Hi, the schools and makerspaces that order from our catalogue keep asking for a small desktop 3D printer that can live in a classroom and move between rooms. Please design one. Plan on 400 a year at a middle price. We're a small shop that prints its own plastics and cuts and machines aluminium. There's no money for moulds, and one person puts each printer together with hand tools.

It should print a 180 mm cube, carry a print of 1 kg, and move at 200 mm/s in the two level directions and 10 mm/s up and down. It takes 1.75 mm filament and standard 0.4 mm nozzles with M6 thread, with the nozzle up to 260 °C and the bed up to 90 °C. Two filaments should stay loaded, and one of them may be soft. Spools stand on the bench, not on the printer. Long jobs run overnight, so it must notice when the main filament runs out. Pupils have to reach the print from the front and from the right, and get it off without a scraper. If the power fails, nothing may sink onto the print. Use the NEMA 17 motors we stock (31 mm hole square, 5 mm shaft). Everything past the mains supply is fed with 24 V, 200 W at most, and one switch, well clear of the moving parts, kills motors and heaters.

Each printer gets 500 mm of bench width, 600 mm of depth and 600 mm up to the shelf, with everything that moves or sticks out. With its supply it stays under 7.5 kg, because a teacher will grab it with one hand and not gently. They also want a light on the print, and somewhere to keep spare nozzles and keys so they stop vanishing.

## Design

## What the brief asks of the machine

x is right, y back, z up; x = 0 is the middle of the bed.

- **Bed drive.** The bed is about 0.70 kg, and the print adds 1 kg. At 3 m/s² that takes 1.7 × 3 = 5 N. I allow 5 N more for wipers and cables.
- **Lifting drive.** Arm, two motors and head come to about 1.78 kg, or 17.5 N.
- **Carrying.** 7.5 kg × 9.81 = 74 N. A rough grab may take 120 N, but a carrying handle should hold four times the weight, 4 × 74 = 296 N.
- **Power.** Bed 90 W, nozzle 50 W, fans and light about 10 W. That leaves 50 W of the 200 W for motors and boards.

## Keeping the right side open

| Choice | Taken | Weighed against | Why that loses |
|---|---|---|---|
| Frame | one column at the left, with an arm | two columns and a bridge | the right column must stand outside the head's sweep, beyond x = 145, where pupils reach in; it also needs a second lift or guide |
| Fore and aft | the bed moves | the column moves | the drive would push the column as well as 1.8 kg of arm and head, against 1.7 kg of bed and print |
| Guides | miniature rails | wheels in the beam's slots | wheels need setting for play on every printer, and here one carriage holds the whole arm |
| Lift | screw, lead 4 mm | lead 8 mm | 17.5 N × 8 / 2π = 22 mN m, above the motor's detent of about 15; it would need friction to hold |
| Second feeder | on the arm's carriage | on the head | a 0.28 kg motor on a 0.40 kg head |

## A stiff corner from plate and profile

The column (40 × 20 × 320) and the bed's beam (40 × 40 × 300) stand on a 5 mm base plate, each pushed against two dowels. A 20 × 12 bar under the plate ties the column's foot to the beam. I estimate the foot at 3100 N m/rad sideways, still to be tested. With the arm at the top, the head's 0.4 kg × 3 m/s² × 0.28 m = 0.34 N m then moves the nozzle by 0.03 mm.

The head at its right stop is 242 mm from the column's rail: 3.9 N × 0.242 = 0.94 N m from the head alone, on one size 12 block, which is rated for tens of N m. The two motors left of the column take back 0.31 N m.

The arm is a 20 × 20 profile on a 3 mm steel plate. Two dowels 41 mm apart hold it level and see about 0.72 N m / 0.041 m = 18 N each from the head. With I ≈ 7200 mm⁴ and 164 mm free, the arm bends 3.9 × 164³ / (3 × 69 000 × 7200) = 0.012 mm. A probe on the head measures the bed, so what is left can be corrected.

## Drives

The belts run on 20 teeth of 2 mm, or 40 mm a turn. A motor of 0.4 N m on a 6.37 mm radius stalls at a little over 62 N. Running, I count on 70%. The lift runs at half current: 2π × 0.2 × 0.35 / 0.004 = 110 N.

| Axis | Needs | Has, running | Travel |
|---|---|---|---|
| X, head | about 6 N | 44 N | 190.7 mm |
| Y, bed | about 10 N | 44 N | 197.7 mm |
| Z, arm | 17.5 N | 77 N | 181.3 mm |

The Y belt lies over the beam and returns through its hollow. The X belt lies in the arm's top and bottom slots. On each belt a knob draws the idler out to 25 N a strand.

The bed hangs from one rail on the beam's left side by two blocks. A 1 kg print at the right edge gives 10 N × 0.12 m = 1.2 N m, which they share; each is rated for over 10.

## Two filaments, one nozzle

The soft filament needs a short push, so a small geared feeder sits on the head. The other feeder rides on the arm's carriage and pushes through a tube. Both ways lean 12° and meet in the funnel of a stainless heat break. The PTFE ends at the cold sink, away from 260 °C.

The head feeder's filament passes a run-out switch hung behind and below the light bar. The carriage feeder has its own, under the end of its lever. A swivelling upright guides bare filament from a spool beside the printer, and a wheel near the base turns filament up into the carriage feeder.

## Getting the print off

The heated plate is 186 × 186 × 3 aluminium on silicone spacers. It carries a magnet sheet and a loose 0.5 mm spring steel sheet with a PEI coat. Lift the sheet, bend it, and the cold print lets go.

## What 400 a year allows

| Pieces | Material | Process | What it asks of the shape |
|---|---|---|---|
| Beam, column, arm | aluminium 6063-T6 | sawn profile, tapped | stock slots and cores do the fastening |
| Base plate | aluminium 6061-T6 | laser, drilled, reamed | flat; dowels locate |
| Bed carriage, Y motor mount | aluminium 5052-H32 | laser, bent | one bend each |
| Arm's plate | steel S235 | laser, reamed with the arm | flat |
| Housings, drawers, handle, guides | PETG | filament printing | one flat face down, pointed or bridged roofs |
| Head parts, belt grips, supply bracket | ABS | filament printing | stands more warmth |
| X knob, dial, sink, heat break, drive gear | aluminium, stainless, brass | turning | round, few chuckings |
| Heater block, idler forks | aluminium 6061-T6 | milling | blocks |

Motors, rails, belts, screw, fans, blowers, chains, display, probe, head feeder and the sealed 24 V supply are bought.

## Wires that move

One drag chain feeds the bed, another the arm's carriage. There a small board gives each part of the head its own plug. A braided loom arches from it to the head, leaning 35° forward to pass in front of the lead screw.

## Assembly and service

Dowels, bar and feet go on the plate first, then beam, column, Y drive and drawer sleeves. Electronics and lift motor follow, then the supply, the arm with its carriage, the head, the bed, handle and light, and last the hanging run-out switch and the drawers. The main board is under a lid with two screws, the carriage board under a box with one. The nozzle unscrews from below.

## Check against the brief

- **180 mm cube: met.** The nozzle covers x −89 to +100 and more than ±90 mm of the bed's depth. Height is 181.4 mm, only 1.4 to spare.
- **Speeds with a 1 kg print: met on force;** print quality to be tested.
- **260 °C and 90 °C:** to be tested.
- **Bench space: met, spools not counted.** About 425 wide, or 433 with the side drawer pulled right out, and 545 high with the arm and its tube up. Depth is 467 over the moving bed and chain, 524 with the filament tube behind, and about 548 with the front drawer pulled right out. Must the spools fit in as well? Only 67 mm of width is left.
- **Under 7.5 kg: met by estimate.** Adding up the pieces gives about 6.45 kg.
- **One-handed carrying: missed.** The handle should hold 296 N, and I drew it for 120 N. If its side screw gives no help, the printed foot would see 296 × 18 / 85 = 63 MPa at the M5 screw, and PETG breaks at about 50. Its section and screws must be worked out again, and then tested.
- **No sinking: met by calculation.** 17.5 N × 4 / 2π = 11 mN m even without friction, under the detent.
- **24 V, 200 W, one switch: met.** The supply is rated at 24 V and 200 W. The switch is at the front of the left side, 68 mm clear of the bed. There is no separate emergency stop.
- **Reach, light, storage, scraper-free removal: met.** No fixed part in front of the bed or right of it stands above 75 mm, and the sheet lies at 82.5. A 170 mm light strip hangs over the bed, and there are two drawers. The hot nozzle is within reach too: whether it gets a guard must be settled before release.
- **Run-out: met** for both feeders. Filament lifts the hanging switch's lever by 1.45 of its 1.8 mm. With the soft filament in the head feeder, the main one runs through the carriage feeder, where the hanging switch would miss its end. There the filament opens the pinch by 1.75 − 0.15 − 0.7 = 0.9 mm and lifts the lever's end by 0.9 × 39.4 / 15.5 = 2.3 mm. When it runs out, the lever drops and presses its switch by 0.8 mm. That switch has its own board input.
- **Two filaments loaded: to be tested.** The lower wheel hangs left of the base on an 8 mm steel axle, in line with the carriage feeder's inlet. Over the base it would stand 31 mm to the right; with the arm low, the filament would leave it at about 35° to its plane and might jump its groove. In the wheel's own plane the filament still leans about 40° with the arm low, and rubs on the inlet's edge. This is the weakest spot: the inlet needs a flared mouth or a wheel of its own.
- **Filament and nozzle sizes: met.** The filament's bores are 2 mm or more, and the heater block is tapped M6.
- **Stocked NEMA 17 motors: met** for the three axes and the carriage feeder; missed for the head's feeder, which comes with its own 36 mm motor. A stocked one weighs 0.28 kg: may this one stay?
- **Middle price:** not costed; the parts have yet to be priced for 400 a year.
- **No moulds: met;** our plastic pieces are printed or cut. Steel, stainless and brass pieces and the circuit boards go beyond your aluminium work: who will make them?
- **One person, hand tools:** to be tried on a first build.

Two more points stay open. The motors have no encoders, so lost steps go unnoticed: the board needs drivers that sense a stall, unless overnight tests show none. The lift motor's own bearings carry the arm's thrust of 17.5 N, where such motors often allow only 10: check its data sheet, or add a thrust bearing.

Not yet in the model that follows:

- a handle for 296 N: it holds up the release;
- an eased feeder inlet and, if needed, the thrust bearing, stall-sensing drivers and a nozzle guard;
- spools and head motor: wait for your answers.

design.py (build123d, millimetres) builds the pieces and their assembly, and ends with product, the parts list, where each made piece names the folder of its shop programs. Its other words: bodies: what moves as one, the first standing still; joins: how the copies of a body hold; joints: a tree, each at 0 in the pose drawn; stops: copies that meet at the end of a range; couples: gears, screws, belts and cables; followers: pushed along until they touch; springs: their two ends; cables: drawn only; order: each copy with the way it comes from, and how far; show: about six seconds of the product at work; slings: cloth or cord fast to two bodies; in_place: wound, tied or threaded where it sits; carries: the load of its use; yearly: how many are made in a year; spec: the ratings, loads, sizes and flows of such a product; drives: what moves each axis; tools: tool points with their payload; unit: two parts of one bought reducer or screw; tolerances: datums, sizes and fits that matter, by piece. Part 1 of 5:

FILE: design.py
"""Cantilever filament printer on miniature rails, 180 mm cube, with drawers, handle and light bar."""

from functools import cache
from math import atan2, cos, degrees, hypot, pi, radians, sin, sqrt, tan

from build123d import *


# ---------------------------------------------------------------- sizes
RIGHT, LEFT, BACK, FRONT, UP, DOWN = (1, 0, 0), (-1, 0, 0), (0, 1, 0), (0, -1, 0), (0, 0, 1), (0, 0, -1)
CUT = Mode.SUBTRACT
CLEAR = {2: 2.1, 2.2: 2.4, 2.5: 2.9, 3: 3.4, 4: 4.5, 5: 5.5}  # clearance holes, ISO 273
TAP_DRILL = {2: 1.6, 2.5: 2.05, 3: 2.5, 4: 3.3, 5: 4.2, 6: 5.0}
PITCH = {2: 0.4, 2.5: 0.45, 3: 0.5, 4: 0.7, 5: 0.8, 6: 1.0}
PILOT = {2: 1.6, 2.2: 1.8, 2.9: 2.3}  # for thread-forming screws
SUNK_HEAD = {3: 6.8, 4: 9.0, 5: 11.3}  # countersinks for ISO 10642
INSERT_L = {3: 5, 4: 6, 5: 8}
TIGHT = 0.02  # of a push fit in a print, whose round holes come out a little small; a barb or a wall keeps the part in
BEARING_PRESS = 0.1  # of a ball bearing in a reamed print, which creeps, and grows more than steel when warm
BOND = 0.2  # play of a glued seat in a print
DOWEL_D = 4  # ISO 2338, in reamed holes
STANDOFF_L, STANDOFF_FLATS, STANDOFF_STUD, STANDOFF_TAP, STANDOFF_ROOM = 20, 5.5, 7, 8, 6.8  # M3, male and female

# Steppers: NEMA 17 face
MOTOR_W, MOTOR_L, MOTOR_PITCH, MOTOR_PILOT, SHAFT_D, SHAFT_FLAT = 42.3, 40, 31, 22, 5, 2
SHORT_SHAFT, LONG_SHAFT = 24, 36
MOTOR_HOLES = [(a * MOTOR_PITCH / 2, b * MOTOR_PITCH / 2) for a in (-1, 1) for b in (-1, 1)]
# Belts: GT2, 6 wide, on 20 teeth
TEETH, BELT_PITCH, BELT_W, BELT_T, PULLEY_R = 20, 2, 6, 0.8, 6.11
PULLEY_SCREW = 7.5
BELT_GROOVE, BELT_ROOM = (1.2, 0.2), 6.2  # in a grip: a groove's width and its middle below the lands; the width left for the belt
IDLER_BORE, IDLER_FLANGE, IDLER_W = 5, 15, 10  # Gates 2GT pattern
LEAD, LEAD_D, LEAD_L = 4, 8, 230  # Tr8x4, which holds the arm when the power fails
# Rails: MGN9H and MGN12H
RAIL_9 = dict(w=9, h=5.5, pitch=20, sunk=3.3, top=10, under=2, block_w=20, block_l=39.5, holes=(16, 15), thread=2.8)
RAIL_12 = dict(w=12, h=7.5, pitch=25, sunk=4.5, top=13, under=3, block_w=27, block_l=47.4, holes=(20, 20), thread=3.5)
PLUG_D, PLUG_H, RAIL_12_END = 5, 1.5, 12.5
SWITCH_HOLES, SWITCH_T, SWITCH_FACE, SWITCH_TRAVEL = (-3.25, 3.25), 5.8, 5.5, 1  # D2F micro switch

# Base
FOOT_H, PLATE_T = 15, 5
DECK = FOOT_H + PLATE_T
FEET = [(x, y) for x in (-146, 8) for y in (-122, 126)]
BEAM_W, BEAM_L, BEAM_FRONT = 40, 300, -157
BEAM_REAR, BEAM_Z = BEAM_FRONT + BEAM_L, DECK + BEAM_W / 2
SLOT, SLOT_NUT_IN = 10, 5  # 20-series slots, 10 off the middle; a screw reaches 5 in
BEAM_SCREWS = [(x, y) for y in (-95, 100) for x in (-SLOT, SLOT)]  # into nuts in the bottom slots
BEAM_FENCE, FRAME_DOWEL_L = [(-BEAM_W / 2 - DOWEL_D / 2, y) for y in (-140, 120)], 10  # the beam is pushed against two dowels
CROSS_BAR, CROSS_BAR_X, CROSS_SCREWS = (20, 12), (-160, 20), (-108, -33)  # width and height of the cross bar under the plate, its ends, its screws
BEAM_CORES = [(-SLOT, -SLOT), (SLOT, -SLOT)]
Y_RAIL_L, Y_RAIL_FRONT, Y_RAIL_END = 290, -152, 5  # an MGN9 rail on the upper slot of the left side
Y_RAIL_SCREWS = [1, 4, 7, 10, 13]  # which holes
Y_BELT_Z, Y_IDLER, Y_MOTOR = 16.5, -8, 52  # above the beam's middle; off its front end; off its rear end
Y_MOTOR_FACE, Y_MOUNT_T, Y_MOUNT_BEND, Y_MOUNT_L, Y_MOUNT_TOE, Y_MOUNT_SCREWS = -9, 3, 4, Y_MOTOR + 22, 19, [(10, 14), (10, 64)]
Y_SWITCH, Y_HOLDER_T = (12, 4, 21), 7
FORK_WEB, FORK_END, FORK_W, FORK_H, FORK_GAP = 8, 12, 19.6, 12, IDLER_W + 0.2
Y_KNOB_SEAT, Y_KNOB_D, Y_KNOB_L, Y_TAKE_UP = -28, 29, 15, 3

# Column and Z drive
Z_X, COLUMN_Y, COLUMN_L, COLUMN_D = -141, 48, 320, 20
COLUMN_FRONT, COLUMN_TOP = COLUMN_Y - COLUMN_D / 2, DECK + COLUMN_L
COLUMN_FENCE = [(Z_X + x, COLUMN_Y + COLUMN_D / 2 + DOWEL_D / 2) for x in (-16.5, 16.5)]  # two dowels square the column to the beam
Z_RAIL_L, Z_RAIL_SCREWS = 250, [0, 3, 5, 7, 8]
Z_RAIL_LOW = COLUMN_TOP - Z_RAIL_L
Z_MOTOR_FACE, Z_COVER_H, Z_COLLAR_H, COUPLER_L = 41, 49, 3, 25
Z_COVER_SCREWS = [(-14, 29), (14, 29)]
COUPLER_Z = DECK + Z_COVER_H + 2
Z_DOWN = 10  # to the home switch

# Z carriage, about the X motor's axis on the plate's front face
X_MOTOR_X, ARM_Z, Z_PLATE_T = -183.5, 128, 3
Z_PLATE_Y = COLUMN_FRONT - RAIL_12["top"] - Z_PLATE_T
NUT_AT = (Z_X - X_MOTOR_X, -Z_PLATE_Y, -13.5)
NUT_HOLES, Z_BLOCK_UP = (-8, 8), 2
Z_BLOCK_HOLES = [(NUT_AT[0] + a * RAIL_12["holes"][1] / 2, Z_BLOCK_UP + b * RAIL_12["holes"][0] / 2) for a in (-1, 1) for b in (-1, 1)]
ARM_SCREWS, ARM_DOWELS, ARM_DOWEL_L = [(68, 0), (133, 0)], [(79, 0), (120, 0)], 20
COVER_SCREWS, COVER_SCREW_SEAT = [(59.5, -3), (59.5, 3)], -28
Z_CHAIN_X, Z_CHAIN_TIP = 11.5, 57
E_AXIS, LOOM_HOLE, BOX_SCREW, FLAG_X = (-28.5, 49), (Z_CHAIN_X, 46), (15.5, 33.5), 5.5
FLAG_BRACKET_SCREW, FLAG_SCREW, FLAG_FACE, FLAG_TIP = (FLAG_X, -25.5), (FLAG_X, -43), -16, -62
CHAIN_SCREWS = (5, 13)  # from a chain's tip
Z_CHAIN_SCREWS = [(Z_CHAIN_X, Z_CHAIN_TIP + s) for s in CHAIN_SCREWS]
ANCHOR_SCREWS, ANCHOR_T, ANCHOR_Z, TIE_W, GROMMET_D = [(Z_CHAIN_X, 76), (Z_CHAIN_X, 84)], 3, (72.5, 89), 2.5, 14
LOOM_LEAN, TONGUE_L, TONGUE_T, TONGUE_ROOT, TONGUE_WAIST, ANCHOR_TIES = 35, 31, 4, 13, 3.2, (17, 27)  # the anchor's tongue leans the loom forward, so that it arches in front of the lead screw
X_SWITCH, SHAFT_BEARING_D = (72, 17), 11  # the 685 bearing sits in a reamed bore
COVER_D, COVER_SEAT, COVER_BOSS, BOX_D, BOX_WALL, LOOM_AT, LOOM_D = 30, -27.6, 3, 36, 1.8, (6.5, -15), 9.5
# The board in the wiring box: its middle on the Z plate, then places on the board
HUB_AT, HUB, HUB_HOLES = (14.5, 47.5), (33, 43), [(12.5, 17.5), (-12.5, -17.5)]
HUB_SOCKETS = {"Trunk": (12.5, -2), "Head motor": (-10, 18), "Probe": (2.2, 18), "Head fan": (-12.5, 11.5), "Left blower": (-5.3, 11.5), "Right blower": (1.9, 11.5),
               "Thermistor": (-12.5, 2), "Heater": (5.6, 2.5), "X switch": (11.5, -17.5), "Feeder switch": (-12.5, -8)}

# Arm
ARM_W, ARM_L, ARM_LEFT = 20, 272, -127
ARM_Y = Z_PLATE_Y - ARM_W / 2
X_RAIL_L, X_RAIL_LEFT, X_RAIL_END, X_RAIL_SCREWS = 240, -112, 15, [1, 3, 5, 7, 9]
X_IDLER_X, CHEEK_L, CHEEK_T, CHEEK_SCREW, END_BLOCK_T = 153, 44, 3, 12, 6
CHEEK_LEFT, END_SCREWS = 129, (-7, 7)
END_BLOCK_X = CHEEK_LEFT + CHEEK_L - END_BLOCK_T / 2
X_KNOB_D, X_KNOB_L, X_KNOB_HUB, X_KNOB_FLUTES, FLUTE_D = 24, 11, (14, 3), 12, 4

# Feeder on the carriage, about its motor's axis
FEED_W, FEED_FLOOR, FEED_ROOF, FEED_D, FEED_SEAT = 42, -7.6, -20.4, 26, -22.4
FEED_LOW_HOLES, FEED_HIGH_HOLES = MOTOR_HOLES[::2], MOTOR_HOLES[1::2]
FEED_MID, GEAR_D, GEAR_L, GEAR_HUB, GEAR_SCREW, FILAMENT = -14, 8, 18, (12, 6), 3, 1.75
PINCH, BITE = 0.7, 0.15  # the gap when empty, so that a filament holds the lever 1.6 off its stop; the knurl's depth in it
FEED_PATH, FEED_IDLER = GEAR_D / 2 + FILAMENT / 2 - BITE, GEAR_D / 2 + PINCH + 5
PIVOT, LEVER_BELLY, LEVER_LOW, LEVER_HIGH, LEVER_T, LEVER_SWING = (MOTOR_PITCH / 2, -MOTOR_PITCH / 2), -17, -12.3, -6.8, 12.4, 6.5
SPRING_X, SPRING_D, SPRING_WIRE, SPRING_L, SPRING_FREE = -12.5, 7, 1, 16, 20
FEED_PRESS = 0.8  # how far the empty feeder's lever presses its run-out switch
FEED_SWITCH_Z = LEVER_LOW - SWITCH_FACE - SWITCH_TRAVEL + FEED_PRESS
WHEEL_D, WHEEL_T, WHEEL_SPOKES, WHEEL_NECK, WHEEL_SCREW = 41, 5, 5, 3, 1.8

# Head, about the nozzle's axis at the arm's height
HEAD_X, NOZZLE_Y = -85, -24
HEAD_HALF, HEAD_BACK, HEAD_SPLIT, HEAD_FACE, HEAD_TOP, HEAD_LOW = 25.5, 16, -20, -38, 31, -27
X_BLOCK_HOLES = [(a * RAIL_9["holes"][0] / 2, b * RAIL_9["holes"][1] / 2) for a in (-1, 1) for b in (-1, 1)]
INLET, SHROUD_SCREWS, GRIP_SCREWS, GRIP_HALF, GRIP_TOP = 8, [(-21, 26), (21, -5)], [(-11.5, 23), (11.5, 23)], 16, 25
GRIP_PILLAR, HORN_R, X_BLOCK_SEAT = 2, 4, 12.8
FAN_Z, FAN_30, FAN_40, FAN_T = -1, (30, 24), (40, 32), 10  # side, screw square
BLOWER_T, BLOWER_AT, BLOWER_EARS, AIR_GAP = 15, (-12.5, 6), [(-20, 20), (20, -19)], 8.5
BLOWER_OUT = (-26.5, -6.5, -26)
EAR_TOP, EAR_LOW = [(BLOWER_AT[0] + y, BLOWER_AT[1] + z) for y, z in BLOWER_EARS]
LEFT_BLOWER_AT, LEFT_DUCT_SCREW = (-15, BLOWER_AT[1]), (5, -15)  # turned about, its outlet at the rear
DUCT_LOW, DUCT_WALL, DUCT_TIP, SPOUT_W, SPOUT_DIP = -33.6, 1.2, 16, 14, 15
DUCT_PANEL = (19, -17.5, -15.5)  # the right duct's front panel: its left edge, its top, and the lip behind it
LEFT_EAR_TOP, LEFT_EAR_LOW = [(LEFT_BLOWER_AT[0] - y, LEFT_BLOWER_AT[1] + z) for y, z in BLOWER_EARS]
EYE_SCREW, PROBE_AT = (9.5, 18.5), (-20.5, -52, 7)
PROBE_FLANGE, PROBE_PITCH, PROBE_D, PROBE_L = (11.5, 26, 2.3), 18, 13, 40  # BLTouch pattern; the length with the pin drawn in
PROBE_CAP, PROBE_SEAT = (1.5, 12), 2  # the cap's lower and upper face; what lies under the screws' heads
PROBE_SCREWS = [(PROBE_AT[0], PROBE_AT[1] + s * PROBE_PITCH / 2) for s in (-1, 1)]
LOOM_POST, HEAD_LOOM_Y, HEAD_LOOM_END, HEAD_TIE = ((-35.3, -13.7), (13, HEAD_BACK), (HEAD_TOP, 58)), 8.2, 38, 51
FEEDER_SCREWS, FEEDER_EAR, FEEDER_MOTOR, SPINNER_Y, SPINNER_FLAGS = [(-7, -9.5), (21, -0.5)], 4, (6, 56), 28, 6
COLLET_NECK, COLLET_CLIP_T, FITTING_NECK, FEEDER_NECK = (6, 1.5), 1.4, 7, 63.5  # of the tube collets: diameter and height, and where it starts
# Hot end
SINK_D, SINK_L, SINK_TOP, SINK_ROOT, SINK_GROOVE_Z, GROOVE_W = 20, 23, 7, 9, (1, 10, 13, 16), 2
SINK_SCREWS, SINK_CAP, SINK_CONE, SINK_BORE, SINK_WAY, SINK_LOCK = (-6.8, 6.8), 5, 5, 6, 2.2, 6.5
BREAK_LOW, BREAK_NECK, BREAK_SHANK, BREAK_WAIST, BREAK_CHAMFER, BREAK_BORE, BREAK_MOUTH = 4.5, (2.8, 2.5), (SINK_BORE - 0.03, 10.5), (5.4, 3.2), 0.7, 2, 3.8
TUBE_D, TUBE_LEAN, COLLET_SEAT, COLLET_D, LINER_L = 4, 12, 35, 7, 23.5  # two straight ways, lined with PTFE tube down to the sink
MERGE_Z, SINK_PEAK = HEAD_TOP - INLET / tan(radians(TUBE_LEAN)), SINK_CONE * tan(radians(TUBE_LEAN))  # they meet in the heat break's funnel
TUBE_END = (SINK_TOP + SINK_PEAK - MERGE_Z) * cos(radians(TUBE_LEAN))
HEATER_BLOCK, HEATER_Y, SENSOR_Y, HEATER_LOW = ((-10, 10), (-12.5, 9), (0, 11.5)), -8, 6, -30
HEATER_D, SENSOR_D, HEATER_Z, NOZZLE_DROP = 6, 3, 6, 5.4
HEATER_SCREWS, CARTRIDGE_PLAY = [(0, HEATER_Y), (-5, SENSOR_Y)], 0.04

# Bed
BED_W, BED_T, BED_Y, BED_GAP, CARRIAGE_T, MAGNET_T, SHEET_T = 186, 3, 76, 4.5, 3, 1, 0.5
CARRIAGE_Z, CARRIAGE_BEND = BEAM_Z + 30.5, 4
BED_Z = CARRIAGE_Z + CARRIAGE_T + BED_GAP
BED_SCREWS, BED_SUNK = [(x, y) for x in (-32, 32) for y in (-61, 61)], 0.5
Y_BLOCKS, Y_GRIP_Y, Y_GRIP_HALF, Y_GRIP_SCREWS = (-6, 36), 48.5, 14, [(10, -9), (10, 9)]  # from the bed's middle
Y_FLANGE_X, Y_FLANGE, Y_RAIL_DOWN = -BEAM_W / 2 - RAIL_9["top"], (Y_BLOCKS[0] - 13, Y_BLOCKS[1] + 13), BEAM_Z + SLOT - CARRIAGE_Z
Y_BLOCK_HOLES = [(y + a * RAIL_9["holes"][0] / 2, Y_RAIL_DOWN + b * RAIL_9["holes"][1] / 2) for y in Y_BLOCKS for a in (-1, 1) for b in (-1, 1)]
# Drag chains
CHAIN_W, CHAIN_H, CHAIN_PITCH, CHAIN_PAD, CHAIN_END = 15, 12, 15, 1.5, 18
CHAIN_FOOT = CHAIN_H / 2 + CHAIN_PAD
Y_CHAIN_X, Y_CHAIN_BEND, Y_CHAIN_R, Y_CHAIN_LINKS = -35, -128, (CARRIAGE_Z - DECK) / 2 - CHAIN_FOOT, (10, 3)
Y_CHAIN_TIPS = [Y_CHAIN_BEND + n * CHAIN_PITCH + CHAIN_END for n in Y_CHAIN_LINKS]
Z_CHAIN_R, Z_CHAIN_LINKS = 24, (6, 6)  # the moving run is longer than half the arm's rise
Z_CHAIN_BEND = ARM_Z + Z_CHAIN_TIP + Z_CHAIN_LINKS[0] * CHAIN_PITCH + CHAIN_END

# Electronics bay
BAY = [(-161, -108), (-46, -108), (-46, 92), (-115.5, 92), (-115.5, -26), (-161, -26)]
BAY_H, BAY_WALL, LID_T = 33, 2, 3
BAY_POSTS = [(-157, -104), (-50, -104), (-50, -14), (-50, 88), (-103, 88)]
BOARD_AT, BOARD, BOARD_T, BOARD_LIFT = (-106, -64), (104, 70), 1.6, 4
BOARD_HOLES = [(a * (BOARD[0] / 2 - 4), b * (BOARD[1] / 2 - 4)) for a in (-1, 1) for b in (-1, 1)]
BOARD_SOCKETS = {"Carriage": (-7.7, 29), "Z motor": (20, 30.5), "Y motor": (35, 30.5), "Power": (43, 19), "Bed": (43, -6),
                 **{name: (x, -31) for name, x in (("Bay fan", -38), ("Dial", -20), ("Display", -5), ("Z switch", 8), ("Y switch", 16), ("Run-out", 24), ("Light", 32))}}
JACK_AT, JACK_D, ROCKER_AT, ROCKER_HOLE = (-66, 16), 16, (-80, 24), (19.2, 12.9)  # the socket in the rear wall, the switch in the left one
DUCT_AT, DUCT_SLOPE, DUCT_SCREWS, DUCT_FLANGE_T = (-165.5, -66), 25, [(99, 23), (43, 26)], 1.6
SHELF_X, SHELF_H, SHELF_SCREWS, POST_T, ROLLER_AT = (-184.5, -166.5), 48, [(-175, -36), (-175, -14)], 10, (-30, 72)
GUIDE_D, GUIDE_W, GUIDE_GROOVE, BEARING_688 = 32, 6, 2, (8, 16, 5)  # the filament's two guide wheels; bore, outside and width of their bearings
LOWER_AXLE_L, LOWER_AXLE_IN = 40, 14  # the lower wheel's axle, and how deep it sits in its bracket
ROLLER_X = X_MOTOR_X + E_AXIS[0] + FEED_PATH  # in line with the carriage feeder's inlet
# Screen, about the middle of its face
SCREEN_AT, SCREEN_TILT, SCREEN, SCREEN_D, SCREEN_FACE = (-105, -141.7, 52.5), 45, (124, 63), 14, 3
DISPLAY, DISPLAY_X, WINDOW, SCREEN_BACK_T = (85, 56), 10, (74, 50), 2
SCREEN_POSTS, STAND_X, STAND_Y = [(x, y) for x in (-56, 56) for y in (-24.5, 24.5)], (-20, 20), -125
STAND_RIBS = (-40, 48)
DIAL_X, DIAL_D, DIAL_L, DIAL_BORE, DIAL_RECESS, DIAL_SCREW, LAMP_Y = -51, 21, 14, (6, 11.5), (13, 2.5), 7, 14
DIAL_BOARD, DIAL_SOCKET_Y, ENCODER_H = (16, 40), -14, 6.5
DIAL_KNURL = (2, 11)

# Drawers
SLEEVE_Z, SLEEVE_WALL, SLEEVE_RIGHT, DRAWER_PLAY, DRAWER_WALL = (21, 64), 2, 100, 0.4, 1.6
SLEEVE_FRONT, SLEEVE_JOINT, SIDE_REAR, SLEEVE_LEFT = -154, -48, 104, 26.5
SLEEVE_SCREWS, SIDE_SCREWS, SIDE_OPENING = [(40, 42.5), (85, 42.5)], [(10, BEAM_Z + SLOT), (85, BEAM_Z - SLOT)], (-6, 102)
MAGNET, MAGNET_Z, MAGNET_GAP, GUIDE_RIB = (6, 3), 12, 1, (4, 2.5)  # a pair holds each drawer shut with about 3.5 N

# On the column's top
HANDLE_Y, HANDLE_RIGHT, HANDLE_TOP, HANDLE_SIDE_SCREW = (-16, 10), 64, 45, -6
UPRIGHT_AT, UPRIGHT_TURN, UPRIGHT_WHEEL, UPRIGHT_SLOT, WASHER_T, WASHER_D = (47, -3, 51), 50, (9, 70), 7.4, 3, 24
SHOULDER, SHOULDER_HEAD, WAVE_GAP, GUIDE_AXLE_L, GUIDE_AXLE_END = (6, 8), (10, 4.5), 0.6, 14, -5.5  # the swivel's shoulder screw, the room for its wave washer, and the wheel's axle
BAR_L, BAR_H, BAR_Y, BAR_SCREWS, DIFFUSER_T = 188, 24, (-16, 14), [(-4.5, -5), (-4.5, -19)], 2
EYE_AT, EYE_UP, RUNOUT_AT, RUNOUT_SWITCH = (17, -10), 27, (37, 21, -30), -31.5
HANGER_H, HANGER_CHEEK, HANGER_JAW, HANGER_BARB, HANGER_ROOM = 4, (14, 8, 2), 3, 0.5, 10.4  # the tube eye's fork, and its room for the collet's rim
RUNOUT_ENDS, RUNOUT_FLOOR, RUNOUT_NECK, RUNOUT_SWITCH_X = (0, -44), -3, 5.5, -8.5
RUNOUT_STROKE, RUNOUT_RAMP = 1.8, (3.2, 2.1)  # a filament lifts the switch's lever by 1.45
DOVETAIL = [(-1, 1.6), (1.5, 1.6), (3.3, 3.4), (4, 3.4)]  # depth and half width of the light bar's tongue
FITTING_THREAD = 5
SWITCH_BOX_Z, SWITCH_BOX_SCREWS, LIGHT_SWITCH = 295, (25.5, -36), (25, 7)
BRACKET_Z, BRACKET_SCREWS, BRACKET_D, BRACKET_STEP, SUPPLY, SUPPLY_X, SUPPLY_LOW = 205, (-15, 15), 15, 9, (26, 50, 194), 16.5, 65
SUPPLY_SCREW, SUPPLY_LEAD = 12, 38

X_HOLES = [X_RAIL_END + i * RAIL_9["pitch"] for i in range(12)]
Y_HOLES = [Y_RAIL_END + i * RAIL_9["pitch"] for i in range(15)]
Z_HOLES = [RAIL_12_END + i * RAIL_12["pitch"] for i in range(10)]
X_RANGE = [X_MOTOR_X + X_SWITCH[0] + SWITCH_FACE - (HEAD_X - GRIP_HALF), X_RAIL_LEFT + X_HOLES[-1] - PLUG_D / 2 - HEAD_X - RAIL_9["block_l"] / 2]
Y_RANGE = [Y_RAIL_FRONT + Y_HOLES[0] + PLUG_D / 2 - (BED_Y + Y_BLOCKS[0] - RAIL_9["block_l"] / 2), BEAM_REAR + Y_SWITCH[1] - SWITCH_FACE - (BED_Y + Y_GRIP_Y + Y_GRIP_HALF)]
Z_RANGE = [-Z_DOWN, Z_RAIL_LOW + Z_HOLES[-1] - PLUG_D / 2 - (ARM_Z + Z_BLOCK_UP + RAIL_12["block_l"] / 2)]
Z_SWITCH = (X_MOTOR_X + FLAG_X + 3 - SWITCH_T, Z_PLATE_Y + FLAG_FACE - 2, ARM_Z + FLAG_TIP - Z_DOWN - SWITCH_FACE - DECK)


# ---------------------------------------------------------------- features, used inside BuildPart
def across(axis, at):
    """The sketch plane square to an axis: (y, z) on X, (x, z) on Y, (x, y) on Z."""
    return {"X": Plane.YZ.offset(at), "Y": Plane.XZ.offset(-at), "Z": Plane.XY.offset(at)}[axis]


def block(x, y, z, mode=Mode.ADD):
    """A box between limits."""
    with Locations((sum(x) / 2, sum(y) / 2, sum(z) / 2)):
        Box(abs(x[1] - x[0]), abs(y[1] - y[0]), abs(z[1] - z[0]), mode=mode)


def prism(axis, span, corners, r=0, mode=Mode.ADD):
    """A polygon, its corners rounded by r, extruded over a span of the axis."""
    with BuildSketch(across(axis, span[0])) as outline:
        Polygon(*corners, align=None)
        if r:
            fillet(outline.vertices(), r)
    extrude(outline.sketch, span[1] - span[0], dir={"X": RIGHT, "Y": BACK, "Z": UP}[axis], mode=mode)


def rounds(axis, span, spots, d, mode=Mode.ADD):
    """Round bosses or holes over a span of the axis."""
    with BuildSketch(across(axis, span[0])) as circles:
        with Locations(*spots):
            Circle(d / 2)
    extrude(circles.sketch, span[1] - span[0], dir={"X": RIGHT, "Y": BACK, "Z": UP}[axis], mode=mode)


def holes(axis, span, spots, d):
    rounds(axis, span, spots, d, CUT)


def turned(profile, at=Plane.XY, mode=Mode.ADD):
    """A half section (radius, height) revolved about the plane's normal."""
    with BuildSketch(Plane(at.origin, x_dir=at.x_dir, z_dir=-at.y_dir)) as half:
        Polygon(*profile, align=None)
    revolve(half.sketch, Axis(at.origin, at.z_dir), mode=mode)


def countersinks(spots, way, size, depth, deeper=0):
    """Holes for countersunk screws whose heads face this way."""
    head, shank = SUNK_HEAD[size] / 2 + deeper, CLEAR[size] / 2
    for spot in spots:
        turned([(0, 0), (head, 0), (shank, shank - head), (shank, -depth), (0, -depth)], Plane(spot, z_dir=way), CUT)


def tapped(spots, way, size, thread, drilled, drill=None):
    """Blind tapped holes that open this way, with the drill's point."""
    r = (drill or TAP_DRILL[size]) / 2
    for spot in spots:
        turned([(0, 0), (size / 2, 0), (size / 2, -thread), (r, -thread), (r, -drilled), (0, -drilled - 0.6 * r)], Plane(spot, z_dir=way), CUT)


def bores(axis, face, inward, spots, d, depth, lead=0.5):
    """Seats with a lead-in chamfer, sunk from a face."""
    plane, out = across(axis, face), Vector({"X": RIGHT, "Y": BACK, "Z": UP}[axis]) * -inward
    for spot in spots:
        turned([(0, 0), (d / 2 + lead, 0), (d / 2, -lead), (d / 2, -depth), (0, -depth)], Plane(plane.from_local_coords(spot), z_dir=out), CUT)


def sockets(axis, face, inward, spots, size=3, depth=None):
    """Seats for heat-set inserts."""
    bores(axis, face, inward, spots, size + 1, depth or INSERT_L[size] + 1.5, 0.3)


def belt_slit(axis, width, run, land, back=1):
    """A slit for the ends of a GT2 belt, which go in sideways along the axis. It is as narrow as the belt's back, so the teeth can't leave their grooves."""
    spot = lambda along, off: (along, land + back * off) if axis == "X" else (land + back * off, along)
    prism(axis, width, [spot(*corner) for corner in oblong(run, (0, BELT_T))], mode=CUT)
    holes(axis, width, [spot(along, -BELT_GROOVE[1]) for along in range(run[0] + 1, run[1], BELT_PITCH)], BELT_GROOVE[0])


def square(half, corner, at=(0, 0)):
    """A square with chamfered corners."""
    a, b = half, half - corner
    return [(at[0] + x, at[1] + y) for x, y in ((a, -b), (a, b), (b, a), (-b, a), (-a, b), (-a, -b), (-b, -a), (b, -a))]


def oblong(u, v):
    return [(u[0], v[0]), (u[1], v[0]), (u[1], v[1]), (u[0], v[1])]


def both(half):
    """An outline from its right half."""
    return [*half, *((-u, v) for u, v in reversed(half) if u)]


def polar(r, angle):
    return r * cos(radians(angle)), r * sin(radians(angle))


def lofted(axis, rows, mode=Mode.ADD, ruled=True):
    """A loft through rows (place on the axis, corners, corner radius)."""
    faces = []
    for at, corners, r in rows:
        with BuildSketch(across(axis, at)) as row:
            Polygon(*corners, align=None)
            if r:
                fillet(row.vertices(), r)
        faces.append(row.sketch.face())
    loft(faces, ruled=ruled, mode=mode)


def t_slot(at, turn, floor=2.6, mouth=3.1, lead=1.1):
    """The outline of a 20-series slot whose mouth lies at a point; turn 0 opens upward."""
    c, s = cos(radians(turn)), sin(radians(turn))
    return [(at[0] + u * c - v * s, at[1] + u * s + v * c) for u, v in both([(mouth + lead, 0), (mouth, -lead), (mouth, -1.8), (5.2, -1.8), (5.2, -0.8 - floor), (floor, -6)])]


# ---------------------------------------------------------------- frame
CROSS_COLUMN, CROSS_BEAM, CROSS_SUNK = (Z_X - SLOT, Z_X + SLOT), (-SLOT, SLOT), 2  # screws into the column's cores, and into nuts in the beam, whose heads lie deeper
BASE_HOLES = {  # size of the screw: places
    5: [*BEAM_SCREWS, *((x, COLUMN_Y) for x in (*CROSS_COLUMN, *CROSS_BEAM, *CROSS_SCREWS))],
    4: [(Z_X + x, y) for x, y in Z_COVER_SCREWS],
    3: [*SHELF_SCREWS, *((SCREEN_AT[0] + x, STAND_Y) for x in STAND_X), *((Y_CHAIN_X, Y_CHAIN_TIPS[1] - s) for s in CHAIN_SCREWS)],
}
BOARD_SPOTS = [(BOARD_AT[0] + x, BOARD_AT[1] + y) for x, y in BOARD_HOLES]
BASE_TAPS = {3: BAY_POSTS + BOARD_SPOTS, 4: [(x, BEAM_REAR + y) for x, y in Y_MOUNT_SCREWS]}
BASE_DOWELS = BEAM_FENCE + COLUMN_FENCE


@cache
def make_base_plate():
    """A tongue behind the beam carries the Y motor."""
    span, tongue = (-PLATE_T, 0), BEAM_REAR + Y_MOUNT_L + 1
    with BuildPart() as plate:
        prism("Z", span, [(-163, BEAM_FRONT), (20, BEAM_FRONT), (20, tongue), (-10, tongue), (-10, BEAM_REAR), (-46, BEAM_REAR), (-46, 98), (-128, 98), (-128, BEAM_REAR),
                          (-163, BEAM_REAR), (-163, 60), (-186, 36), (-186, -46), (-163, -60)], 6)
        for size, spots in BASE_HOLES.items():
            holes("Z", span, spots, CLEAR[size])
        for d, spots in (*BASE_TAPS.items(), (DOWEL_D, BASE_DOWELS)):
            holes("Z", span, spots, d)
        # Air windows under the board, the bay and the Z motor, and lightening windows under the beam
        for x, y in (((-148, -64), (-90, -38)), ((-104, -57), (-20, 16)), ((-156, -126), (-15, 15)), *(((-12, 12), y) for y in ((-86, -30), (-22, 30), (66, 91)))):
            prism("Z", span, oblong(x, y), 6, CUT)
    return plate.part


@cache
def make_cross_bar():
    """Under the plate, it ties the column's foot to the beam. About the plate's underside."""
    width, high = CROSS_BAR
    with BuildPart() as bar:
        block(CROSS_BAR_X, (-width / 2, width / 2), (-high, 0))
        countersinks([(x, 0, -high) for x in CROSS_COLUMN], DOWN, 5, high)
        countersinks([(x, 0, -high) for x in CROSS_BEAM], DOWN, 5, high, CROSS_SUNK)
        holes("Z", (-high, 0), [(x, 0) for x in CROSS_SCREWS], 5)
    return bar.part


CORE_TAP = 17
COLUMN_CORES = [(-SLOT, 0), (SLOT, 0)]


@cache
def make_y_beam_section():
    """The stock 40 x 40 profile of the 20 series: eight slots, four cores and a cross-shaped hollow."""
    half, limb = BEAM_W / 2, both([(5.6, 0), (5.6, 13), (2.8, 16), (2.8, 18)])
    with BuildSketch() as section:
        RectangleRounded(BEAM_W, BEAM_W, 1.5)
        with PolarLocations(0, 4):
            for corners in (t_slot((-SLOT, half), 0, lead=0.4), t_slot((SLOT, half), 0, lead=0.4), limb):
                Polygon(*corners, align=None, mode=CUT)
        with GridLocations(2 * SLOT, 2 * SLOT, 2, 2):
            Circle(TAP_DRILL[5] / 2, mode=CUT)
    return section.sketch


@cache
def make_y_beam():
    """The belt runs over its top and returns through its hollow."""
    with BuildPart() as beam:
        extrude(Plane.XZ * make_y_beam_section(), BEAM_L, dir=BACK)
        holes("Y", (0, CORE_TAP), BEAM_CORES, 5)
        holes("Y", (BEAM_L - CORE_TAP, BEAM_L), BEAM_CORES[1:], 5)
    return beam.part


Z_RAIL_SPOTS = [(0, -COLUMN_D / 2, Z_RAIL_LOW - DECK + Z_HOLES[i]) for i in Z_RAIL_SCREWS]


@cache
def make_column_section():
    half = COLUMN_D / 2
    with BuildSketch() as section:
        RectangleRounded(BEAM_W, COLUMN_D, 1.5)
        for slot in (((-SLOT, half), 0), ((SLOT, half), 0), ((-SLOT, -half), 180), ((SLOT, -half), 180), ((-BEAM_W / 2, 0), 90), ((BEAM_W / 2, 0), -90)):
            Polygon(*t_slot(*slot), align=None, mode=CUT)
        Polygon(*both([(5.6, -3), (5.6, 3), (2.8, 6), (2.8, 8)]), align=None, mode=CUT)
        with Locations(*COLUMN_CORES):
            Circle(TAP_DRILL[5] / 2, mode=CUT)
    return section.sketch


@cache
def make_column():
    with BuildPart() as column:
        extrude(make_column_section(), COLUMN_L)
        holes("Z", (0, CORE_TAP), COLUMN_CORES, 5)
        holes("Z", (COLUMN_L - CORE_TAP, COLUMN_L), COLUMN_CORES[1:], 5)
        holes("Y", (-COLUMN_D / 2, -2), [(x, z) for x, _, z in Z_RAIL_SPOTS], 3)
    return column.part


X_RAIL_SPOTS = [(X_RAIL_LEFT - ARM_LEFT + X_HOLES[i], -ARM_W / 2, 0) for i in X_RAIL_SCREWS]
CHEEK_SPOT = (CHEEK_LEFT + CHEEK_SCREW - ARM_LEFT, -ARM_W / 2, 0)
ARM_DOWEL_SPOTS, COVER_SPOTS = ([(X_MOTOR_X + x - ARM_LEFT, -ARM_W / 2, z) for x, z in spots] for spots in (ARM_DOWELS, COVER_SCREWS))
COVER_TAP = (4.8, 5.5)


@cache
def make_arm_section():
    half = ARM_W / 2
    with BuildSketch() as section:
        RectangleRounded(ARM_W, ARM_W, 1.5)
        for slot in (((0, half), 0, 3.2, 3.6), ((0, -half), 180, 3.2, 3.6), ((half, 0), -90)):  # wide floors and mouths where the belt runs
            Polygon(*t_slot(*slot), align=None, mode=CUT)
        with Locations((-half, -5.6), (-half, 5.6)):
            Rectangle(1.2, 1.6, mode=CUT)  # reliefs beside the rail's seat
        Circle(TAP_DRILL[5] / 2, mode=CUT)
    return section.sketch


@cache
def make_arm():
    with BuildPart() as arm:
        extrude(Plane.YZ * make_arm_section(), ARM_L)
        holes("Y", (-ARM_W / 2, 0), [(x, z) for x, _, z in X_RAIL_SPOTS], 3)
        holes("Y", (-ARM_W / 2, 0), [(CHEEK_SPOT[0], 0)], 4)
        holes("Y", (-ARM_W / 2, ARM_W / 2), [(x, z) for x, _, z in ARM_DOWEL_SPOTS], DOWEL_D)
        tapped(COVER_SPOTS, FRONT, 2, *COVER_TAP)
    return arm.part


# ---------------------------------------------------------------- Y drive and bed
@cache
def make_y_tensioner():
    """About the middle of the beam's front end."""
    top, low, seat = 26, -21, Y_KNOB_SEAT
    with BuildPart() as body:
        rear = both([(20.5, low), (20.5, -4), (20.5, 10), (20.5, 16), (20.5, top)])
        waist = both([(20, low), (22, -4), (24, 10), (24, 16), (19.5, top)])
        nose = both([(17, low), (19, -4), (22, 10), (22, 16), (17, top)])
        lofted("Y", [(0, rear, 0), (-10, waist, 0), (-23, waist, 0), (-32, nose, 0)])
        prism("X", (-26, 26), [(0, low), (-17, low), (-24, -14), (-32, 8), (-32, 19), (-24, top), (0, top)], mode=Mode.INTERSECT)
        prism("Z", (-PLATE_T - BEAM_W / 2, low), [(-24.5, 0), (-24.5, -19), (-20, -23.5), (20, -23.5), (24.5, -19), (24.5, 0)], 2)
        holes("Y", (seat, -40), [(0, Y_BELT_Z)], Y_KNOB_D + 3)
        holes("Y", (0, seat), [(0, Y_BELT_Z)], CLEAR[4])
        block((-FORK_W / 2 - 0.3, FORK_W / 2 + 0.3), (0, Y_IDLER - FORK_END - Y_TAKE_UP), (Y_BELT_Z - FORK_H / 2 - 0.3, Y_BELT_Z + FORK_H / 2 + 0.3), CUT)
        block((-FORK_GAP / 2 - 0.5, FORK_GAP / 2 + 0.5), (0, Y_IDLER - FORK_WEB - Y_TAKE_UP), (Y_BELT_Z - 8, Y_BELT_Z + 8), CUT)
        holes("Y", (0, -30), BEAM_CORES, CLEAR[5])
        holes("Y", (-10, -34), BEAM_CORES, 9.5)
    return body.part


@cache
def make_y_knob():
    r = Y_KNOB_D / 2
    with BuildPart() as knob:
        turned([(0, 0), (r - 1, 0), (r, 1), (r, Y_KNOB_L - 4), (r - 2, Y_KNOB_L), (0, Y_KNOB_L)])
        holes("Z", (0, Y_KNOB_L), [polar(r + 0.5, 360 / 16 * i) for i in range(16)], 3.6)
        sockets("Z", 0, 1, [(0, 0)], 4, 10)
    return knob.part


FORK_BACK = -5


@cache
def make_idler_fork():
    """About the idler's axle, which lies along y; the draw screw pulls along x."""
    with BuildPart() as fork:
        block((FORK_BACK, FORK_END), (-FORK_W / 2, FORK_W / 2), (-FORK_H / 2, FORK_H / 2))
        block((FORK_BACK, FORK_WEB), (-FORK_GAP / 2, FORK_GAP / 2), (-FORK_H, FORK_H), CUT)
        holes("Y", (-FORK_W, FORK_W), [(0, 0)], IDLER_BORE)
        holes("X", (0, FORK_END), [(0, 0)], 4)
    return fork.part


Y_MOUNT_TOP = [(Y_MOUNT_L, 34), (Y_MOUNT_L - 3, 37), (Y_MOTOR - 19, 37), (0, 0)]
Y_MOUNT_HOLES = {MOTOR_PILOT + 0.3: [(Y_MOTOR, Y_BELT_Z)], CLEAR[3]: [(Y_MOTOR + a, Y_BELT_Z + b) for a, b in MOTOR_HOLES]}


@cache
def make_y_motor_mount():
    """A bent plate that butts on the beam's end and leads the motor's heat into the base. About the middle of the beam's rear end."""
    (outer, inner), (sole, foot), top = (Y_MOTOR_FACE, Y_MOTOR_FACE + Y_MOUNT_T), (-BEAM_W / 2, Y_MOUNT_T - BEAM_W / 2), Y_MOUNT_TOP[1][1]
    with BuildPart() as mount:
        prism("Y", (0, Y_MOUNT_L), [(outer, top), (outer, sole), (Y_MOUNT_TOE, sole), (Y_MOUNT_TOE, foot), (inner, foot), (inner, top)])
        for x, z, r in ((inner, foot, Y_MOUNT_BEND), (outer, sole, Y_MOUNT_BEND + Y_MOUNT_T)):
            fillet(mount.edges().filter_by(Axis.Y).sort_by_distance((x, Y_MOUNT_L / 2, z))[0], r)
        prism("X", (outer, Y_MOUNT_TOE), [(0, sole), (Y_MOUNT_L, sole), *Y_MOUNT_TOP], mode=Mode.INTERSECT)
        for d, spots in Y_MOUNT_HOLES.items():
            holes("X", (outer, inner), spots, d)
        holes("Z", (sole, foot), Y_MOUNT_SCREWS, CLEAR[4])
    return mount.part


@cache
def make_y_switch_holder():
    """Screwed to the beam's right core and keyed in its upper slot. About the middle of the beam's rear end."""
    x, y, top = Y_SWITCH
    with BuildPart() as holder:
        prism("Y", (0, Y_HOLDER_T), oblong((4.5, 19.5), (-15.5, top)), 1.5)
        prism("Y", (0, -3), oblong((15, 19.5), (SLOT - 2.9, SLOT + 2.9)), 0.6)
        holes("Y", (0, Y_HOLDER_T), BEAM_CORES[1:], CLEAR[5])
        holes("Z", (top, top - 8), [(x + s, y) for s in SWITCH_HOLES], PILOT[2])
    return holder.part


Y_BELT_TOP = BEAM_Z + Y_BELT_Z + PULLEY_R - CARRIAGE_Z


@cache
def make_y_belt_grip():
    """Hangs under the carriage. Each end of the belt lies with seven teeth in its slit, which is open to the left."""
    span, left = (-Y_GRIP_HALF, Y_GRIP_HALF), -3.6
    with BuildPart() as grip:
        block((left, 16), span, (0, -10))
        belt_slit("X", (left, BELT_ROOM / 2), span, Y_BELT_TOP)
        sockets("Z", 0, -1, Y_GRIP_SCREWS)
    return grip.part


Y_GRIP_HOLES, Y_CHAIN_HOLES = [(x, Y_GRIP_Y + y) for x, y in Y_GRIP_SCREWS], [(Y_CHAIN_X, Y_CHAIN_TIPS[0] - s - BED_Y) for s in CHAIN_SCREWS]
CARRIAGE_NECK, Y_FLANGE_LOW = -22, Y_RAIL_DOWN - 12
CARRIAGE_PLAN = [(-39, -68), (-22, -68), (-8, -42), (6, -42), (24, -68), (39, -68), (39, -54), (16, -22), (16, 26), (39, 52), (39, 68), (-39, 68), (-39, 54),
                 (CARRIAGE_NECK, 54), (CARRIAGE_NECK, -24), (-27, -35), (-39, -35)]


@cache
def make_bed_carriage():
    """Its flange is bent down onto the rail's two blocks. Narrow, to pass beside the screen, and forked, to pass the knob."""
    span, inner, outer = (0, CARRIAGE_T), Y_FLANGE_X, Y_FLANGE_X - CARRIAGE_T
    with BuildPart() as plate:
        prism("Y", Y_FLANGE, [(CARRIAGE_NECK, 0), (CARRIAGE_NECK, CARRIAGE_T), (outer, CARRIAGE_T), (outer, Y_FLANGE_LOW), (inner, Y_FLANGE_LOW), (inner, 0)])
        for x, z, r in ((inner, 0, CARRIAGE_BEND), (outer, CARRIAGE_T, CARRIAGE_BEND + CARRIAGE_T)):
            fillet(plate.edges().filter_by(Axis.Y).sort_by_distance((x, sum(Y_FLANGE) / 2, z))[0], r)
        prism("Z", span, CARRIAGE_PLAN, 4)
        holes("X", (inner, outer), Y_BLOCK_HOLES, CLEAR[3])
        holes("Z", span, Y_GRIP_HOLES + Y_CHAIN_HOLES, CLEAR[3])
        holes("Z", span, BED_SCREWS, 3)
    return plate.part


@cache
def make_bed_plate():
    with BuildPart() as bed:
        with BuildSketch():
            RectangleRounded(BED_W, BED_W, 4)
        extrude(amount=BED_T)
        countersinks([(x, y, BED_T) for x, y in BED_SCREWS], UP, 3, BED_T, BED_SUNK)
    return bed.part


@cache
def make_magnet_sheet():
    with BuildPart() as sheet:
        with BuildSketch():
            RectangleRounded(BED_W, BED_W, 4)
            with Locations(*BED_SCREWS):
                Circle(4, mode=CUT)  # the levelling screws are reached through these
        extrude(amount=MAGNET_T)
    return sheet.part


@cache
def make_build_sheet():
    """Spring steel with a textured coat of PEI, which grips a hot print and lets go of a cold one."""
    half = BED_W / 2
    with BuildPart() as sheet:
        prism("Z", (0, SHEET_T), both([(46, -half - 8), (56, -half), (half, -half), (half, half)]), 4)
    return sheet.part


# ---------------------------------------------------------------- Z drive
@cache
def make_z_motor_cover():
    """The Z motor hangs from its roof. About the screw's axis on the deck."""
    lid = BAY_H + LID_T
    plan = lambda e: [(-25 + e, -18), (-18, -25 + e), (18, -25 + e), (25 - e, -18), (25 - e, COLUMN_FRONT), (-25 + e, COLUMN_FRONT)]
    wing = lambda e: [(20, -17), (30 - e / 2, -30 + e), (37 - e, -30 + e), (45 - e, -14), (45 - e, COLUMN_FRONT), (20, COLUMN_FRONT)]
    with BuildPart() as cover:
        lofted("Z", [(0, plan(0), 0), (Z_COVER_H - 4, plan(0), 0), (Z_COVER_H, plan(4), 0)])
        lofted("Z", [(lid + 0.3, wing(0), 0), (Z_COVER_H - 6, wing(0), 0), (Z_COVER_H, wing(6), 0)])
        prism("Z", (0, Z_MOTOR_FACE), square(MOTOR_W / 2 + 0.4, 4), mode=CUT)
        block((20, 26), (-9, 9), (0, 14), CUT)  # for the motor's plug
        turned([(0, 0), (18.5, 0), (16, Z_COLLAR_H), (0, Z_COLLAR_H)], across("Z", Z_COVER_H))
        prism("Y", (0, -20), both([(0, Z_COVER_H + 0.5), (3, Z_COVER_H + Z_COLLAR_H)]), mode=CUT)  # a notch in the collar
        bores("Z", Z_MOTOR_FACE, 1, [(0, 0)], MOTOR_PILOT + 0.4, Z_COVER_H + Z_COLLAR_H - Z_MOTOR_FACE)
        holes("Z", (Z_MOTOR_FACE, Z_COVER_H), MOTOR_HOLES, CLEAR[3])
        holes("Z", (Z_MOTOR_FACE + 6, Z_COVER_H), MOTOR_HOLES, 6.2)
        sockets("Z", 0, 1, Z_COVER_SCREWS, 4)
        block((-22, 22), (24.5, COLUMN_FRONT), (10, Z_MOTOR_FACE - 2), CUT)
    return cover.part


Z_PLATE_HOLES = {
    MOTOR_PILOT + 0.5: [(0, 0), E_AXIS],
    CLEAR[3]: [*MOTOR_HOLES, *((E_AXIS[0] + a, E_AXIS[1] + b) for a, b in MOTOR_HOLES)],
    CLEAR[4]: ARM_SCREWS,
    GROMMET_D: [LOOM_HOLE],
}
HUB_SCREWS = [(HUB_AT[0] + x, HUB_AT[1] + z) for x, z in HUB_HOLES]
Z_PLATE_TAPS = {3: [BOX_SCREW, FLAG_BRACKET_SCREW, *ANCHOR_SCREWS, *HUB_SCREWS], 2: [(X_SWITCH[0], X_SWITCH[1] + s) for s in SWITCH_HOLES]}
Z_PLATE_SUNK = Z_BLOCK_HOLES + Z_CHAIN_SCREWS


@cache
def make_z_plate():
    """Of steel, since the arm's whole moment passes its neck. Two dowels in its tongue hold the arm level."""
    span = (0, Z_PLATE_T)
    with BuildPart() as plate:
        prism("Y", span, [(-49.5, 24), (-49.5, 70), (-2.5, 70), (-2.5, 90), (27.5, 90), (27.5, 72), (36.5, 72), (36.5, 36), (47, 26), (78, 26), (86, 10),
                          (140, 8), (140, -8), (99.5, -10), (62, -15), (23, -22), (21, -42), (-2.5, -42), (-2.5, -22), (-22, -22), (-38, 0)], 3)
        for d, spots in (*Z_PLATE_HOLES.items(), *Z_PLATE_TAPS.items(), (DOWEL_D, ARM_DOWELS)):
            holes("Y", span, spots, d)
        countersinks([(x, 0, z) for x, z in Z_PLATE_SUNK], FRONT, 3, Z_PLATE_T)
    return plate.part

@cache
def make_carriage_cover():
    """Houses the X pulley, steadies the motor's shaft and carries the lead nut. It sits on the motor's four standoffs and is screwed to the arm's end."""
    face, (nut_x, nut_y, nut_z), arm = -COVER_D, NUT_AT, ARM_LEFT - X_MOTOR_X
    outline = lambda e: [(-20.5 + e, -18), (-17.5, -21 + e), (46, -21 + e), (63.5 - e, -14 + e), (63.5 - e, 14 - e), (30, 21 - e), (-17.5, 21 - e), (-20.5 + e, 18)]
    with BuildPart() as cover:
        lofted("Y", [(0, outline(0), 0), (face + 1.5, outline(0), 0), (face, outline(1.5), 0)])
        turned([(0, 0), (16.5, 0), (14, COVER_BOSS), (0, COVER_BOSS)], across("Y", face))
        lofted("Y", [(face, oblong((12, 36), (-7, 7)), 0), (face - COVER_BOSS, oblong((12, 36), (-3, 3)), 0)])
        prism("Z", (-18, 15), [(nut_x - 13, face + 1), (nut_x - 5, face - COVER_BOSS), (nut_x + 5, face - COVER_BOSS), (nut_x + 13, face + 1)])
        lofted("Y", [(face, oblong((50, 62), (-8.5, 8.5)), 0), (face - 1, oblong((50, 62), (-7.5, 7.5)), 0)])
        # Guide under the feeder's inlet
        prism("Y", (0, -20), [(-20.5, 21), (-27, 21), (-27, 6), (-20.5, -10)])
        holes("Z", (-10, 21), [(E_AXIS[0] + FEED_PATH, FEED_MID)], 3)
        holes("Z", (-10, 17.5), [(E_AXIS[0] + FEED_PATH, -20)], 3.6)
        block((-28, E_AXIS[0] + FEED_PATH), (FEED_MID - 1.5, FEED_MID + 1.5), (-10, 7), CUT)
        holes("Y", (0, -23), [(0, 0)], 19)
        bores("Y", face - COVER_BOSS, 1, [(0, 0)], SHAFT_BEARING_D - BEARING_PRESS, -face)
        block((0, arm), (0, -14.5), (-8.5, 8.5), CUT)
        block((arm - 0.3, 70), (0, -ARM_W), (-ARM_W / 2 - 0.3, ARM_W / 2 + 0.3), CUT)
        holes("Y", (0, face - COVER_BOSS), MOTOR_HOLES, CLEAR[3])
        holes("Y", (COVER_SEAT, face - COVER_BOSS), MOTOR_HOLES, 6.2)
        bores("Y", 0, -1, MOTOR_HOLES, STANDOFF_ROOM, STANDOFF_L, 0.3)
        holes("Y", (-ARM_W, face - 1), COVER_SCREWS, 2.4)
        holes("Y", (COVER_SCREW_SEAT, face - 1), COVER_SCREWS, 4.2)
        holes("Z", (-22, 22), [(nut_x, nut_y)], 10.5)
        block((nut_x - 11.5, nut_x + 11.5), (nut_y - 5.6, nut_y + 5.6), (-22, nut_z), CUT)
        sockets("Z", nut_z, 1, [(nut_x + s, nut_y) for s in NUT_HOLES])
    return cover.part


@cache
def make_flag_bracket():
    x = FLAG_X
    with BuildPart() as bracket:
        prism("Y", (0, FLAG_FACE - 2), [(x - 9, -21.3), (x + 9, -21.3), (x + 6.5, -30), (x + 6.5, -49), (x - 6.5, -49), (x - 6.5, -30)])
        block((x - 4.2, x + 4.2), (FLAG_FACE, FLAG_FACE - 2), (-30, -49), CUT)  # the flag's guide
        holes("Y", (0, FLAG_FACE - 2), [FLAG_BRACKET_SCREW], CLEAR[3])
        holes("Y", (-13, FLAG_FACE - 2), [FLAG_BRACKET_SCREW], 6.2)
        sockets("Y", FLAG_FACE, 1, [FLAG_SCREW])
    return bracket.part


@cache
def make_z_flag():
    """Its slot sets the nozzle's height at home. About its screw."""
    with BuildPart() as flag:
        prism("Y", (0, -4), oblong((-4, 4), (FLAG_TIP - FLAG_SCREW[1], 11)), 1)
        with BuildSketch(Plane.XZ):
            with Locations((0, -2)):
                SlotCenterToCenter(14, CLEAR[3], rotation=90)
        extrude(amount=4, mode=CUT)
    return flag.part


BOX_LOW, BOX_TOP = 23, 72


@cache
def make_wiring_box():
    """Covers the carriage board, where each part of the head has its own plug. It comes off forward with one screw, and the loom stays."""
    wall, (x, y) = BOX_WALL, LOOM_AT
    outline = lambda e: oblong((-4.5 + e, 34.5 - e), (BOX_LOW + e, BOX_TOP - e))
    with BuildPart() as box:
        prism("Y", (0, -BOX_D), outline(0), 3)
        fillet(box.faces().sort_by(Axis.Y)[0].edges(), 2)
        prism("Z", (BOX_LOW, BOX_TOP), [(30, 0), (30, -24), (34.5, -24), (36.5, -22), (36.5, 0)])
        prism("Y", (0, wall - BOX_D), outline(wall), 1.2, CUT)
        rounds("Y", (0, wall - BOX_D), [BOX_SCREW], 8)
        block((BOX_SCREW[0] - 1, BOX_SCREW[0] + 1), (-16, wall - BOX_D), (BOX_LOW + 1, BOX_SCREW[1]))
        holes("Y", (0, -BOX_D), [BOX_SCREW], CLEAR[3])
        holes("Y", (-32, -BOX_D), [BOX_SCREW], 6.2)
        prism("Z", (BOX_TOP - wall, BOX_TOP), oblong((x - 6.5, x + 6.5), (y - 11, 10)), 5, CUT)
        prism("X", (30, 37), oblong((-18, 5), (28, 32)), 1.5, CUT)  # for the X switch's lead
        prism("X", (-5, -2), oblong((-14, 5), (24.6, 28.4)), 1.5, CUT)  # for the feeder switch's lead
    return box.part


HUB_WINDOWS, HUB_WINDOW_D = [(u - HUB_AT[0], v - HUB_AT[1]) for u, v in (BOX_SCREW, LOOM_HOLE)], 9


@cache
def make_carriage_board():
    """Parts the trunk from the Z chain into one keyed socket for each part of the head."""
    with BuildPart() as board:
        with BuildSketch():
            Rectangle(*HUB)
            with Locations(*HUB_HOLES):
                Circle(1.6, mode=CUT)
            with Locations(*HUB_WINDOWS):
                Circle(HUB_WINDOW_D / 2, mode=CUT)  # for the box's post and the trunk
        extrude(amount=BOARD_T)
    return board.part


TONGUE = Location((LOOM_AT[0], -ANCHOR_T, ANCHOR_Z[0]), (LOOM_LEAN, 0, 0))


@cache
def make_loom_anchor():
    """Two ties hold the loom along the leaning tongue."""
    width = (LOOM_AT[0] - LOOM_D / 2, LOOM_AT[0] + LOOM_D / 2)
    leaning = lambda corners: [tuple((TONGUE * Pos(0, *corner)).position)[1:] for corner in corners]
    tongue = leaning([(0, 0), (0, TONGUE_L - 1), (1, TONGUE_L), (TONGUE_T, TONGUE_L), (TONGUE_T, TONGUE_ROOT)])
    with BuildPart() as anchor:
        prism("Z", ANCHOR_Z, [(-2.5, 0), (27.5, 0), (27.5, -13), (23.5, -13), (19, -ANCHOR_T), (1, -ANCHOR_T), (0, -10), (-2.5, -10)])
        prism("X", width, [*tongue, (-ANCHOR_T, tongue[-1][1])])
        for tie in ANCHOR_TIES:
            prism("X", width, leaning(oblong((TONGUE_WAIST, TONGUE_T + 1), (tie - 1.6, tie + 1.6))), mode=CUT)
        holes("Y", (0, -ANCHOR_T), ANCHOR_SCREWS, CLEAR[3])
        holes("Y", (-ANCHOR_T, -TONGUE_L), ANCHOR_SCREWS, 6.2)
    return anchor.part


# ---------------------------------------------------------------- feeder on the carriage
@cache
def make_feeder_body():
    half, room = FEED_W / 2, (FEED_FLOOR, FEED_ROOF)
    roof = LEVER_HIGH - 1 + SPRING_L
    stop = PIVOT[1] + (LEVER_HIGH - PIVOT[1] + (half + PIVOT[0]) * sin(radians(LEVER_SWING))) / cos(radians(LEVER_SWING))
    with BuildPart() as body:
        prism("Y", (0, FEED_ROOF), square(half, 4))
        block((-half, 4 - half), (0, FEED_ROOF), (-half, 4 - half))  # a full corner, on which the run-out switch lies
        prism("Y", room, [(-half, LEVER_LOW), (-11, LEVER_LOW), (-5.5, LEVER_BELLY - 0.6), (8, LEVER_BELLY - 0.6), (8, -half), (half, -half), (half, -9), (18.5, -9), (18.5, roof), (-17.5, roof), (-17.5, stop + 1), (-half, stop)], mode=CUT)
        rounds("Y", room, [PIVOT], 6)
        block((SPRING_X + 3.8, SPRING_X + 5.8), room, (roof - 3, roof))  # keeps the spring in its corner
        holes("Y", (0, FEED_FLOOR), [(0, 0)], GEAR_HUB[0] + 2)
        holes("Y", (0, FEED_ROOF), FEED_LOW_HOLES, CLEAR[3])
        bores("Y", 0, -1, FEED_HIGH_HOLES, STANDOFF_ROOM, -FEED_ROOF, 0.3)  # the motor stays on these two standoffs when the feeder is opened
        holes("Z", (-half, half), [(FEED_PATH, FEED_MID)], 2.4)
        for face in (-half, roof):
            bores("Z", face, 1, [(FEED_PATH, FEED_MID)], 2.4, 2, 1)  # funnels for the filament's tip
        sockets("Z", half, -1, [(FEED_PATH, FEED_MID)], 6, FITTING_THREAD + 0.6)
        holes("X", (-half, 4.3 - half), [(FEED_MID + s, FEED_SWITCH_Z) for s in SWITCH_HOLES], PILOT[2])
    return body.part


@cache
def make_feeder_cover():
    with BuildPart() as cover:
        lofted("Y", [(FEED_ROOF, square(FEED_W / 2, 4), 0), (1 - FEED_D, square(FEED_W / 2, 4), 0), (-FEED_D, square(FEED_W / 2 - 0.8, 3.6), 0)])
        prism("Y", (FEED_ROOF, -FEED_D), oblong((-4.5, 7.5), (-4.5, 4.5)), 2.5, CUT)
        holes("Y", (FEED_ROOF, -FEED_D), MOTOR_HOLES, CLEAR[3])
        holes("Y", (FEED_SEAT, -FEED_D), MOTOR_HOLES, 6.2)
    return cover.part
